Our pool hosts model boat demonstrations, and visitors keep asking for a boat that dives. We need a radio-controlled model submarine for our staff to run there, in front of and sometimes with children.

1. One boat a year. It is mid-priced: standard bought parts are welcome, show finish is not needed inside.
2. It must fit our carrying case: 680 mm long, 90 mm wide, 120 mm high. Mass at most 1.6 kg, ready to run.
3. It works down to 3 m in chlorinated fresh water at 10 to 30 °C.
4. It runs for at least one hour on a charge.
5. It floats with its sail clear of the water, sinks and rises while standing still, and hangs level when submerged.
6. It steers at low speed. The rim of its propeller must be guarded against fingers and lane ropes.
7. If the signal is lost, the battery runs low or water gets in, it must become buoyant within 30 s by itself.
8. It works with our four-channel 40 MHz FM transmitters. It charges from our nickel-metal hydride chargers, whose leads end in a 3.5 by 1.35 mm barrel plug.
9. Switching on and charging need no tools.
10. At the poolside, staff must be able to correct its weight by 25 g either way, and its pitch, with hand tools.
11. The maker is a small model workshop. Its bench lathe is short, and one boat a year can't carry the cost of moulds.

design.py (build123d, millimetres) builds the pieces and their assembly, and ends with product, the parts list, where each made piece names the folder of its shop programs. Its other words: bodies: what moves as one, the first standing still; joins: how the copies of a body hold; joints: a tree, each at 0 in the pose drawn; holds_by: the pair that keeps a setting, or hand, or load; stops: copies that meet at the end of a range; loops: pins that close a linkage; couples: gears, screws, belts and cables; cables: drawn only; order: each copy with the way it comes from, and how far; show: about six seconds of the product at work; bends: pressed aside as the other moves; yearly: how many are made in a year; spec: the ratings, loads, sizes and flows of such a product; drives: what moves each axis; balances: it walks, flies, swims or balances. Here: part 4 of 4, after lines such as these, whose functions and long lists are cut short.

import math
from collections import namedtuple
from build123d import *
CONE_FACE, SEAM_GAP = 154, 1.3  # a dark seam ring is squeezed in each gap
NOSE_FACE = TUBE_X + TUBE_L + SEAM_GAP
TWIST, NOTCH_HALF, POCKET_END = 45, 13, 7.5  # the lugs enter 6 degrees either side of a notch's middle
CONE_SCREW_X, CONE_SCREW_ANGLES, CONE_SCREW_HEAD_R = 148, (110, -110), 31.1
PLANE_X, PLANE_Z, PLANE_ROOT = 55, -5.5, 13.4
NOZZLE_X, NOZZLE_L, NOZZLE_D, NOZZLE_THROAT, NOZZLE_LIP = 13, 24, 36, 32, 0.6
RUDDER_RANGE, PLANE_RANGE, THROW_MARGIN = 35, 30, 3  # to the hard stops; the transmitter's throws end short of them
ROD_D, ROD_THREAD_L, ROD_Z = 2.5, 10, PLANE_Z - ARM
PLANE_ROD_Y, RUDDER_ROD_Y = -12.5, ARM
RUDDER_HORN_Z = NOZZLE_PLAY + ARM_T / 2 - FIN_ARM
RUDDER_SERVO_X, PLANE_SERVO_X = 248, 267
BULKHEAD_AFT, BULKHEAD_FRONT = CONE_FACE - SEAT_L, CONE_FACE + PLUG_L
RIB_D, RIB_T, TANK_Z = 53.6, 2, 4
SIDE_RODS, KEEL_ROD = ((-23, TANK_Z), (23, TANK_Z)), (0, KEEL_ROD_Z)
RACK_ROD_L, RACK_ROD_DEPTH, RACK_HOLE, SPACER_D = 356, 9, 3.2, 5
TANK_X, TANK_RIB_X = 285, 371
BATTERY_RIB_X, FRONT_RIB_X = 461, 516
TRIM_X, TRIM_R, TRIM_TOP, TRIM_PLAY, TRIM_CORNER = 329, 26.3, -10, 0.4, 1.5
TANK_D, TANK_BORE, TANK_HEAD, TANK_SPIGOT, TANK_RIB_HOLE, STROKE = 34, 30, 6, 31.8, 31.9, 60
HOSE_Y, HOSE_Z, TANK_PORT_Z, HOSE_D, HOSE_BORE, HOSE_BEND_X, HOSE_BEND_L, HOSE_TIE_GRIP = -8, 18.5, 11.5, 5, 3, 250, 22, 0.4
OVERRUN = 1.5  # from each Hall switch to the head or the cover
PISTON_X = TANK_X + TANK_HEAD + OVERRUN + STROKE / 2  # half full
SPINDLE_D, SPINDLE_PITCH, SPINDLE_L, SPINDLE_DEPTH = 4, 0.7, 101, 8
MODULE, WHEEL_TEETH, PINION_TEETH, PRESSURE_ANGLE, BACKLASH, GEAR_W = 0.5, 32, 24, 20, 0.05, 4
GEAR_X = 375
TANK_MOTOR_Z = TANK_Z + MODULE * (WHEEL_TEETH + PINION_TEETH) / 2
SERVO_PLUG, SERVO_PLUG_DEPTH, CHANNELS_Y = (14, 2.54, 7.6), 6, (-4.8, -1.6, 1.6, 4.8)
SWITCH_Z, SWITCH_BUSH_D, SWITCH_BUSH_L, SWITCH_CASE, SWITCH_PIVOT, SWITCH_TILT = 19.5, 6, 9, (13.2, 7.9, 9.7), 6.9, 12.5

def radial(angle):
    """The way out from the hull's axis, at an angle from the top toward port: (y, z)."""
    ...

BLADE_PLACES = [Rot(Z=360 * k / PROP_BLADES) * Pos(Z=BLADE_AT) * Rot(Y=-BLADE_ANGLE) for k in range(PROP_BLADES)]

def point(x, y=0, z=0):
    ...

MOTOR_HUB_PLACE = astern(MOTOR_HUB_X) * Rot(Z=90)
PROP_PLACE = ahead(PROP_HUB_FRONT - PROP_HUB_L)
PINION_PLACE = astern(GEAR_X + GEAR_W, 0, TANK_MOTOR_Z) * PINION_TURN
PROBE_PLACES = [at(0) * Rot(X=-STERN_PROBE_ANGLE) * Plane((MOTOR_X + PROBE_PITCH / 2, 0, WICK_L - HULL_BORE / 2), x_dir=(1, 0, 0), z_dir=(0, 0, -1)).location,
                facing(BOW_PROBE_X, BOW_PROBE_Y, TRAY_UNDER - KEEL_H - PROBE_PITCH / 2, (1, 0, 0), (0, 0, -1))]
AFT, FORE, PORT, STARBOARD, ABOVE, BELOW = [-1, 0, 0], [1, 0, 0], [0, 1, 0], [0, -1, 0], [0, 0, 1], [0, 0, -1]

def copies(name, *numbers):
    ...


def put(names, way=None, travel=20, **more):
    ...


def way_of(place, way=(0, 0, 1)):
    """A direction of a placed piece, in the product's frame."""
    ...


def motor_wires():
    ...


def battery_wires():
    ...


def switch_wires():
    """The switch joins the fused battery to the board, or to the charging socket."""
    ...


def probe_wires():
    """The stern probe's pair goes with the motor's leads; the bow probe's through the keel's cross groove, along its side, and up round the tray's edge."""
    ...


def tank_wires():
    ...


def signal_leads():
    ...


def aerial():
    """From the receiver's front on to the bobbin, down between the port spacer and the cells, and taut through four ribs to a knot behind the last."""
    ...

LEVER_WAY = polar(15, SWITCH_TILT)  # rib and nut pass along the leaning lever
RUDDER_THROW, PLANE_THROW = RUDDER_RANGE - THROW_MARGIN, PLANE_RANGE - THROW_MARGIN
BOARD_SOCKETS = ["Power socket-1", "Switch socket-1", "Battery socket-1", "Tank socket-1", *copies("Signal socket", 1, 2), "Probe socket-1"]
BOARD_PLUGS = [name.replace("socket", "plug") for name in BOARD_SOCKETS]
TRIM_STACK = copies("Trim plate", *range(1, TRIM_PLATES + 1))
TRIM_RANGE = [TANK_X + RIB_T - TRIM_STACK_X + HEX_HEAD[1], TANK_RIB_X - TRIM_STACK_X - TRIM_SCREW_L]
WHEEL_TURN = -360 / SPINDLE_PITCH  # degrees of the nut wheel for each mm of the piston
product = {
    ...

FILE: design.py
    "joints": [
        {"name": "propeller", "type": "hinge", "on": "hull", "moves": "propeller", "at": point(NOZZLE_X), "axis": FORE},
        {"name": "rudder", "type": "hinge", "on": "hull", "moves": "nozzle", "at": point(NOZZLE_X), "axis": ABOVE, "range": [-RUDDER_RANGE, RUDDER_RANGE]},
        {"name": "rudder rod", "type": "hinge", "on": "nozzle", "moves": "rudder rod", "at": point(NOZZLE_X, RUDDER_ROD_Y, RUDDER_HORN_Z), "axis": ABOVE},
        {"name": "rudder servo", "type": "hinge", "on": "hull", "moves": "rudder horn", "at": point(RUDDER_SERVO_X, 0, ROD_Z), "axis": ABOVE},
        {"name": "planes", "type": "hinge", "on": "hull", "moves": "planes", "at": point(PLANE_X, 0, PLANE_Z), "axis": PORT, "range": [-PLANE_RANGE, PLANE_RANGE]},
        {"name": "plane rod", "type": "hinge", "on": "planes", "moves": "plane rod", "at": point(PLANE_X, PLANE_ROD_Y, ROD_Z), "axis": PORT},
        {"name": "plane servo", "type": "hinge", "on": "hull", "moves": "plane horn", "at": point(PLANE_SERVO_X, PLANE_ROD_Y, PLANE_Z), "axis": PORT},
        {"name": "ballast", "type": "slide", "on": "hull", "moves": "piston", "at": point(PISTON_X, 0, TANK_Z), "axis": FORE, "range": [-STROKE / 2 - OVERRUN, STROKE / 2 + OVERRUN]},
        {"name": "nut wheel", "type": "hinge", "on": "hull", "moves": "nut wheel", "at": point(GEAR_X, 0, TANK_Z), "axis": FORE},
        {"name": "tank motor", "type": "hinge", "on": "hull", "moves": "pinion", "at": point(GEAR_X, 0, TANK_MOTOR_Z), "axis": FORE},
        {"name": "main switch", "type": "hinge", "on": "hull", "moves": "switch lever", "at": point(FRONT_RIB_X + SWITCH_PIVOT, 0, SWITCH_Z), "axis": ABOVE, "range": [0, 2 * SWITCH_TILT]},
        {"name": "trim", "type": "slide", "on": "hull", "moves": "trim weight", "at": point(TRIM_X, *KEEL_ROD), "axis": FORE, "range": TRIM_RANGE, "holds_by": ["Trim clamp screw-1", "Tank spacer-3"]},
    ],
    "stops": [*[{"joint": "rudder", "at": way * RUDDER_RANGE, "between": ["Nozzle-1", "Tail cone-1"]} for way in (1, -1)],
              *[{"joint": "planes", "at": way * PLANE_RANGE, "between": ["Tiller-1", "Tail cone-1"]} for way in (1, -1)],
              *[{"joint": "ballast", "at": way * (STROKE / 2 + OVERRUN), "between": ["Piston-1", end]} for way, end in ((1, "Tank cover-1"), (-1, "Tank cylinder-1"))],
              *[{"joint": "trim", "at": end, "between": ["Trim screw-1", rib]} for end, rib in zip(TRIM_RANGE, copies("Tank rib", 1, 2))]],
    "loops": [{"between": ["rudder rod", "rudder horn"], "at": point(RUDDER_SERVO_X, RUDDER_ROD_Y, ROD_Z), "axis": ABOVE},
              {"between": ["plane rod", "plane horn"], "at": point(PLANE_SERVO_X, PLANE_ROD_Y, ROD_Z), "axis": PORT}],
    "couples": [{"follows": "nut wheel", "drive": "ballast", "ratio": WHEEL_TURN, "between": ["Nut wheel-1", "Spindle-1"]},
                {"follows": "tank motor", "drive": "nut wheel", "ratio": -WHEEL_TEETH / PINION_TEETH, "between": ["Pinion-1", "Nut wheel-1"]}],
    "bends": [["Bellows-1", "Plane rod-1"], ["Bellows-2", "Rudder rod-1"]],  # each bellows' nose is glued to its rod and goes with it
    "drives": [
        {"joint": "propeller", "by": ["Motor-1", "Motor shaft-1"], "rated": 0.008, "peak": 0.03, "speed": 25000},  # the 12 V motor runs slow and cool on 7.2 V: 4200 rpm at 1 A
        {"joint": "rudder", "by": ["Servo case-1", "Servo output-1"], "rated": 0.05, "peak": 0.15, "speed": 500},
        {"joint": "planes", "by": ["Servo case-2", "Servo output-2"], "rated": 0.05, "peak": 0.15, "speed": 500},
        {"joint": "ballast", "by": ["Tank motor-1", "Tank motor shaft-1"], "rated": 57, "peak": 180, "speed": 3},  # 24:32 gears, M4 spindle at 21%; 3 m of water and the O-ring take 35 N
    ],
    # Rail 7.2 V, 5 A: six NiMH cells -> J1 -> 5 A fuse -> main switch on J6. The switch cuts every drive; D1 blows the fuse if the pack is reversed.
    #   Switched off, the fused pack lies on the charging socket. Both are on the front rib, behind the nose.
    #   Propeller motor, 1 A, 2.6 A stalled: resettable fuse F2 against a short, which holds 2 A (1.6 A at 50 C) -> FET bridge Q1 to Q4, 4 A -> J2 -> red and blue wires, 0.5 mm2.
    #     The bridge returns through the shunt R11. A fresh pack drives 1.15 A, a fouled propeller 2 A or more: after half a second over 1.5 A, U3 shuts the bridge until the stick is centred.
    #   Tank motor, 0.4 A, 1.5 A stalled, pulsed down to 6 V: bridge U2, 3.7 A -> resettable fuse F3, which holds 0.5 A and trips at 1 -> J3 -> yellow and green wires, 0.25 mm2.
    #   Both motors have 100 nF from each brush to the can.
    # Rail 5 V, 2 A: step-down converter U1 -> J4 and J5 -> receiver -> two servos, 0.7 A each stalled, by their flat leads.
    #   J4 and J5, from starboard: pin 1 minus (brown), pin 2 plus (red), pin 3 signal (orange). At the receiver every brown core lies lowest.
    # Rail 5 V, 30 mA: regulator U6 -> controller U3 and the Hall switches, which a fault in a servo doesn't reach.
    # Inputs of U3: throttle J4, ballast J5, Hall switches U4 (tank empty) and U5 (tank full), both leak probes on J7, battery voltage, the propeller motor's current.
    # Fail-safe: on a lost signal, a leak or a flat battery U3's program, which is not drawn here, stops the propeller and empties the tank. The white wire is the aerial.
    "cables": [*battery_wires(), *switch_wires(), *motor_wires(), *tank_wires(), *probe_wires(), *signal_leads(), aerial()],
    "order": [
        {"group": "gland", "steps": [put("Stern gland-1"), put("Stern tube-1", AFT), put("Lip seal-1", FORE), put(["Shaft bearing outer ring-1", "Shaft bearing inner ring-1"], FORE), put("Gland O-ring-1", FORE, 30)]},
        # Each O-ring is rolled over its fitting's knurl before that is pressed in.
        *[{"group": f"rod nipple {n}", "steps": [put(f"Rod nipple-{n}"), put(f"Nipple O-ring-{n}", FORE)]} for n in (1, 2)],
        *[{"group": f"hose nipple {n}", "steps": [put(f"Hose nipple-{n}"), put(f"Hose nipple O-ring-{n}", way)]} for n, way in ((1, AFT), (2, FORE))],
        {"group": "shaft", "steps": [put("Propeller shaft-1"), put("Shaft hub-1", FORE), put("Hub screw-2", PORT)]},
        {"group": "motor", "steps": [put(["Motor-1", "Motor shaft-1"]), put("Suppressor-1", ABOVE), put("Suppressor-2", BELOW), put("Motor plate-1", AFT), put(copies("Motor washer", 1, 2), AFT),
                                     put(copies("Motor screw", 1, 2), AFT), put("Motor hub-1", AFT), put("Hub screw-3", way_of(MOTOR_HUB_PLACE, (1, 0, 0))),
                                     put("Leak probe-1", FORE), put("Probe wick-1", way_of(PROBE_PLACES[0]))]},
        *[{"group": f"rack rod {n}", "steps": [put(f"Rack rod-{n}"), put(f"Rod nut-{n}", AFT), put(f"Rack washer-{n}", AFT)]} for n in (1, 2, 3)],
        {"group": "servos", "steps": [put("Servo cradle-1"),
                                      *[step for n, way in ((1, BELOW), (2, STARBOARD)) for step in (
                                          put([f"Servo case-{n}", f"Servo output-{n}"], way, 45), put(copies("Servo screw", 2 * n - 1, 2 * n), way, 30), put(f"Servo horn-{n}", way), put(f"Horn screw-{n}", way))]]},
        {"group": "piston", "steps": [put("Piston-1"), put("Piston O-ring-1", AFT), put("Spindle-1", FORE), put("Spindle nut-1", FORE, SPINDLE_L)]},
        {"group": "tank", "steps": [put("Tank cylinder-1"), put("@hose nipple 2", AFT), put("@piston", FORE, STROKE), put("Tank cover-1", FORE, 70),
                                    put(["Wheel bearing outer ring-1", "Wheel bearing inner ring-1"], FORE, 70), put("Nut wheel-1", FORE, 70)]},
        {"group": "tank drive", "steps": [put("Gear plate-1"), put("Aerial grommet-1", FORE), put(["Wheel bearing outer ring-2", "Wheel bearing inner ring-2"], AFT), put(["Tank motor-1", "Tank motor shaft-1"], FORE),
                                          put("Tank suppressor-1", STARBOARD), put("Tank suppressor-2", PORT), put(copies("Tank motor screw", 1, 2), AFT),
                                          put("Pinion-1", AFT), put("Pinion screw-1", way_of(PINION_PLACE, (1, 0, 0)))]},
        {"group": "fork", "steps": [put("Guide fork-1"), put("Magnet-1", BELOW)]},
        {"group": "trim weight", "steps": [put("Trim carrier-1"), *[put(name, AFT) for name in TRIM_STACK], put(copies("Trim screw", 1, 2), AFT, 30)]},
        {"group": "board", "steps": [put("Control board-1"), put(BOARD_SOCKETS, ABOVE)]},
        {"group": "tray", "steps": [put("Tray-1"), put(copies("Board pillar", 1, 2, 3, 4), ABOVE), put("@board", ABOVE, 30), put(copies("Board screw", 1, 2, 3, 4), ABOVE, 30),
                                    put(copies("Board nut", 1, 2, 3, 4), BELOW)]},
        {"group": "deck", "steps": [put("Receiver deck-1"), put("Receiver tape-1", ABOVE), put("Receiver-1", ABOVE)]},
        {"group": "front rib", "steps": [put("Front rib-1"), put(["Switch body-1", "Switch lever-1"], path=[[-SWITCH_BUSH_L, 0, 0], [-LEVER_WAY[0], LEVER_WAY[1], 0]]),
                                         put("Switch nut-1", path=[[SWITCH_BUSH_L - RIB_T, 0, 0], [LEVER_WAY[0], -LEVER_WAY[1], 0]]), put("Charging socket-1", FORE), put("Charging socket nut-1", AFT),
                                         put("Aerial bobbin-1", AFT)]},
        # The inserts are melted in on one guide rod through both fins, so that they stand in line.
        {"group": "cone", "steps": [put("Tail cone-1"), put("Stern bush-1", AFT), put("Pivot insert-1", ABOVE), put("Pivot insert-2", BELOW)]},
        {"group": "stock", "steps": [put("Plane stock-1"), put("Tiller-1", STARBOARD)]},
        {"group": "propeller", "steps": [put("Propeller hub-1"), *[put(f"Propeller blade-{k + 1}", way_of(PROP_PLACE * place, (0, 1, 0))) for k, place in enumerate(BLADE_PLACES)]]},
        {"group": "tube", "steps": [put("Hull tube-1"), put("Bayonet ring-1", AFT, 40), put("Bayonet ring-2", FORE, 40)]},
        {"group": "nose", "steps": [put("Nose cap-1"), put("Battery pad-1", AFT, 55), put("Seam ring-2", AFT, 30), put("Hull O-ring-2", AFT, 30)]},
        put("Bulkhead-1"), put("Hull O-ring-1", FORE, 30), put("Seam ring-1", FORE, 30), put("@gland", AFT, 30),
        put("@rod nipple 1", AFT), put("@rod nipple 2", AFT), put(copies("Bellows", 1, 2), AFT), put(copies("Bellows tie", 1, 2), in_place="tied"),
        put("@hose nipple 1", FORE), put("@shaft", FORE, 180), put("Coupling disc-1", FORE),
        *[put(f"@rack rod {n}", FORE) for n in (1, 2, 3)], put(copies("Bulkhead spacer", 1, 2, 3), FORE, RACK_ROD_L), put("@motor", FORE, RACK_ROD_L),
        put(["Rudder rod-1", "Plane rod-1"], AFT, 250), put(copies("Clevis nut", 2, 4), FORE), put(copies("Clevis", 2, 4), FORE),
        put(copies("Motor spacer", 1, 2), FORE, RACK_ROD_L), put("@servos", FORE, RACK_ROD_L), put("Clevis screw-2", BELOW), put("Clevis screw-4", STARBOARD),
        put(copies("Servo spacer", 1, 2), FORE, 280), put("Keel spacer-1", FORE, RACK_ROD_L), put("Tank rib-1", FORE, 250), put(copies("Tank spacer", 1, 2, 3), FORE, 250),
        put("@tank", FORE, 260), put("@trim weight", FORE, 220), put("Trim clamp screw-1", PORT),
        put("Tank rib-2", FORE, 160), put(copies("Short spacer", 1, 2, 3), FORE, 160), put("@tank drive", FORE, 160), put(copies("Board spacer", 1, 2), FORE, 150),
        put("Spindle nut-2", FORE), put("@fork", FORE, 110), put("Spindle nut-3", FORE),
        put("Hose-1", in_place="threaded"), put(copies("Hose tie", 1, 2), in_place="tied"),
        put("@tray", FORE, 170), put("Keel weight-1", FORE, 170), put("Battery rib-1", FORE, 100), put(copies("Deck spacer", 1, 2), FORE, 70), put("@deck", FORE, 70), put("@front rib", FORE, 55),
        put(copies("Rack washer", 4, 5, 6), FORE), put(copies("Rack spring washer", 1, 2, 3), FORE), put(copies("Rack nut", 1, 2, 3), FORE),
        put("Probe wick-2", BELOW), put("Leak probe-2", AFT, 10), put("Battery-1", FORE, 100), put("Battery strap-1", in_place="wound"),
        put(BOARD_PLUGS, ABOVE, 35), put(copies("Receiver plug", 1, 2, 3, 4), path=[[-SERVO_PLUG_DEPTH - 1, 0, 0], [0, 0, 25]]),
        put(copies("Lacing", 1, 2, 3, 4), in_place="tied"),
        put("Trim float-1", AFT, 130), put("@cone", AFT, 160), *[put(f"Cone screw-{k + 1}", [0, *radial(angle)]) for k, angle in enumerate(CONE_SCREW_ANGLES)],
        put(copies("Clevis nut", 1, 3), AFT, 70), put(copies("Clevis", 1, 3), AFT, 60),
        put("@stock", STARBOARD, 70, turn={"at": point(PLANE_X, 0, PLANE_Z), "axis": PORT, "angle": PLANE_RANGE - 1}), put("Stock washer-1", PORT, 30),
        put("Stern plane-1", PORT, 30), put("Stern plane-2", STARBOARD, 30), put(copies("Plane pin", 1, 2), AFT, 55), put("Clevis screw-3", STARBOARD),
        put("Thrust washer-1", AFT, 30), put("Thrust collar-1", AFT, 30), put("Hub screw-1", PORT), put("Propeller nut-1", AFT), put("@propeller", AFT),
        put("Nozzle-1", AFT, 30), put("Pivot screw-1", ABOVE), put("Pivot screw-2", BELOW), put("Clevis screw-1", BELOW),
        put("@tube", FORE, 420, turn={"at": point(CONE_FACE), "axis": FORE, "angle": TWIST}),
        put("Sail-1", ABOVE),  # bonded on the locked tube, in line with the upper fin
        put("@nose", FORE, 50, turn={"at": point(NOSE_FACE), "axis": FORE, "angle": TWIST}),
        put("Boat cradle-1", BELOW, 40), put("Cradle strap-1", in_place="wound"),
    ],
    "show": [
        {"move": {"propeller": -720, "rudder": RUDDER_THROW}, "seconds": 1},
        {"move": {"propeller": -1800, "rudder": -RUDDER_THROW}, "seconds": 1.5},
        {"move": {"propeller": -2880, "rudder": 0, "planes": -PLANE_THROW, "ballast": STROKE / 2}, "seconds": 1.5},
        {"move": {"propeller": -3960, "planes": PLANE_THROW, "ballast": -STROKE / 2}, "seconds": 1.5},
        {"move": {"propeller": -4680, "planes": 0, "ballast": 0}, "seconds": 1},
    ],
    # It displaces 1440 ml: with wires and paint it is 23 g light with the tank empty, 20 g heavy with it full, and level between. Its centre of mass lies 4 mm under
    # that of its buoyancy. The trim plates take off 37 g for a pipe of the thickest wall, or add 32 g.
    # 1400 g is an estimate, since it must weigh nearly what it displaces.
    "spec": {"size": [600, 74, None], "grams": 1400, "volts": 7.2, "watts": 9, "run_hours": 1,
             "flows": [{"of": "water", "bar": 0.3, "in": point(BULKHEAD_AFT + 2, HOSE_Y, HOSE_Z), "out": point(TANK_X + TANK_HEAD + 0.4, 0, TANK_Z), "bore": 2}]},  # 3 m deep
}
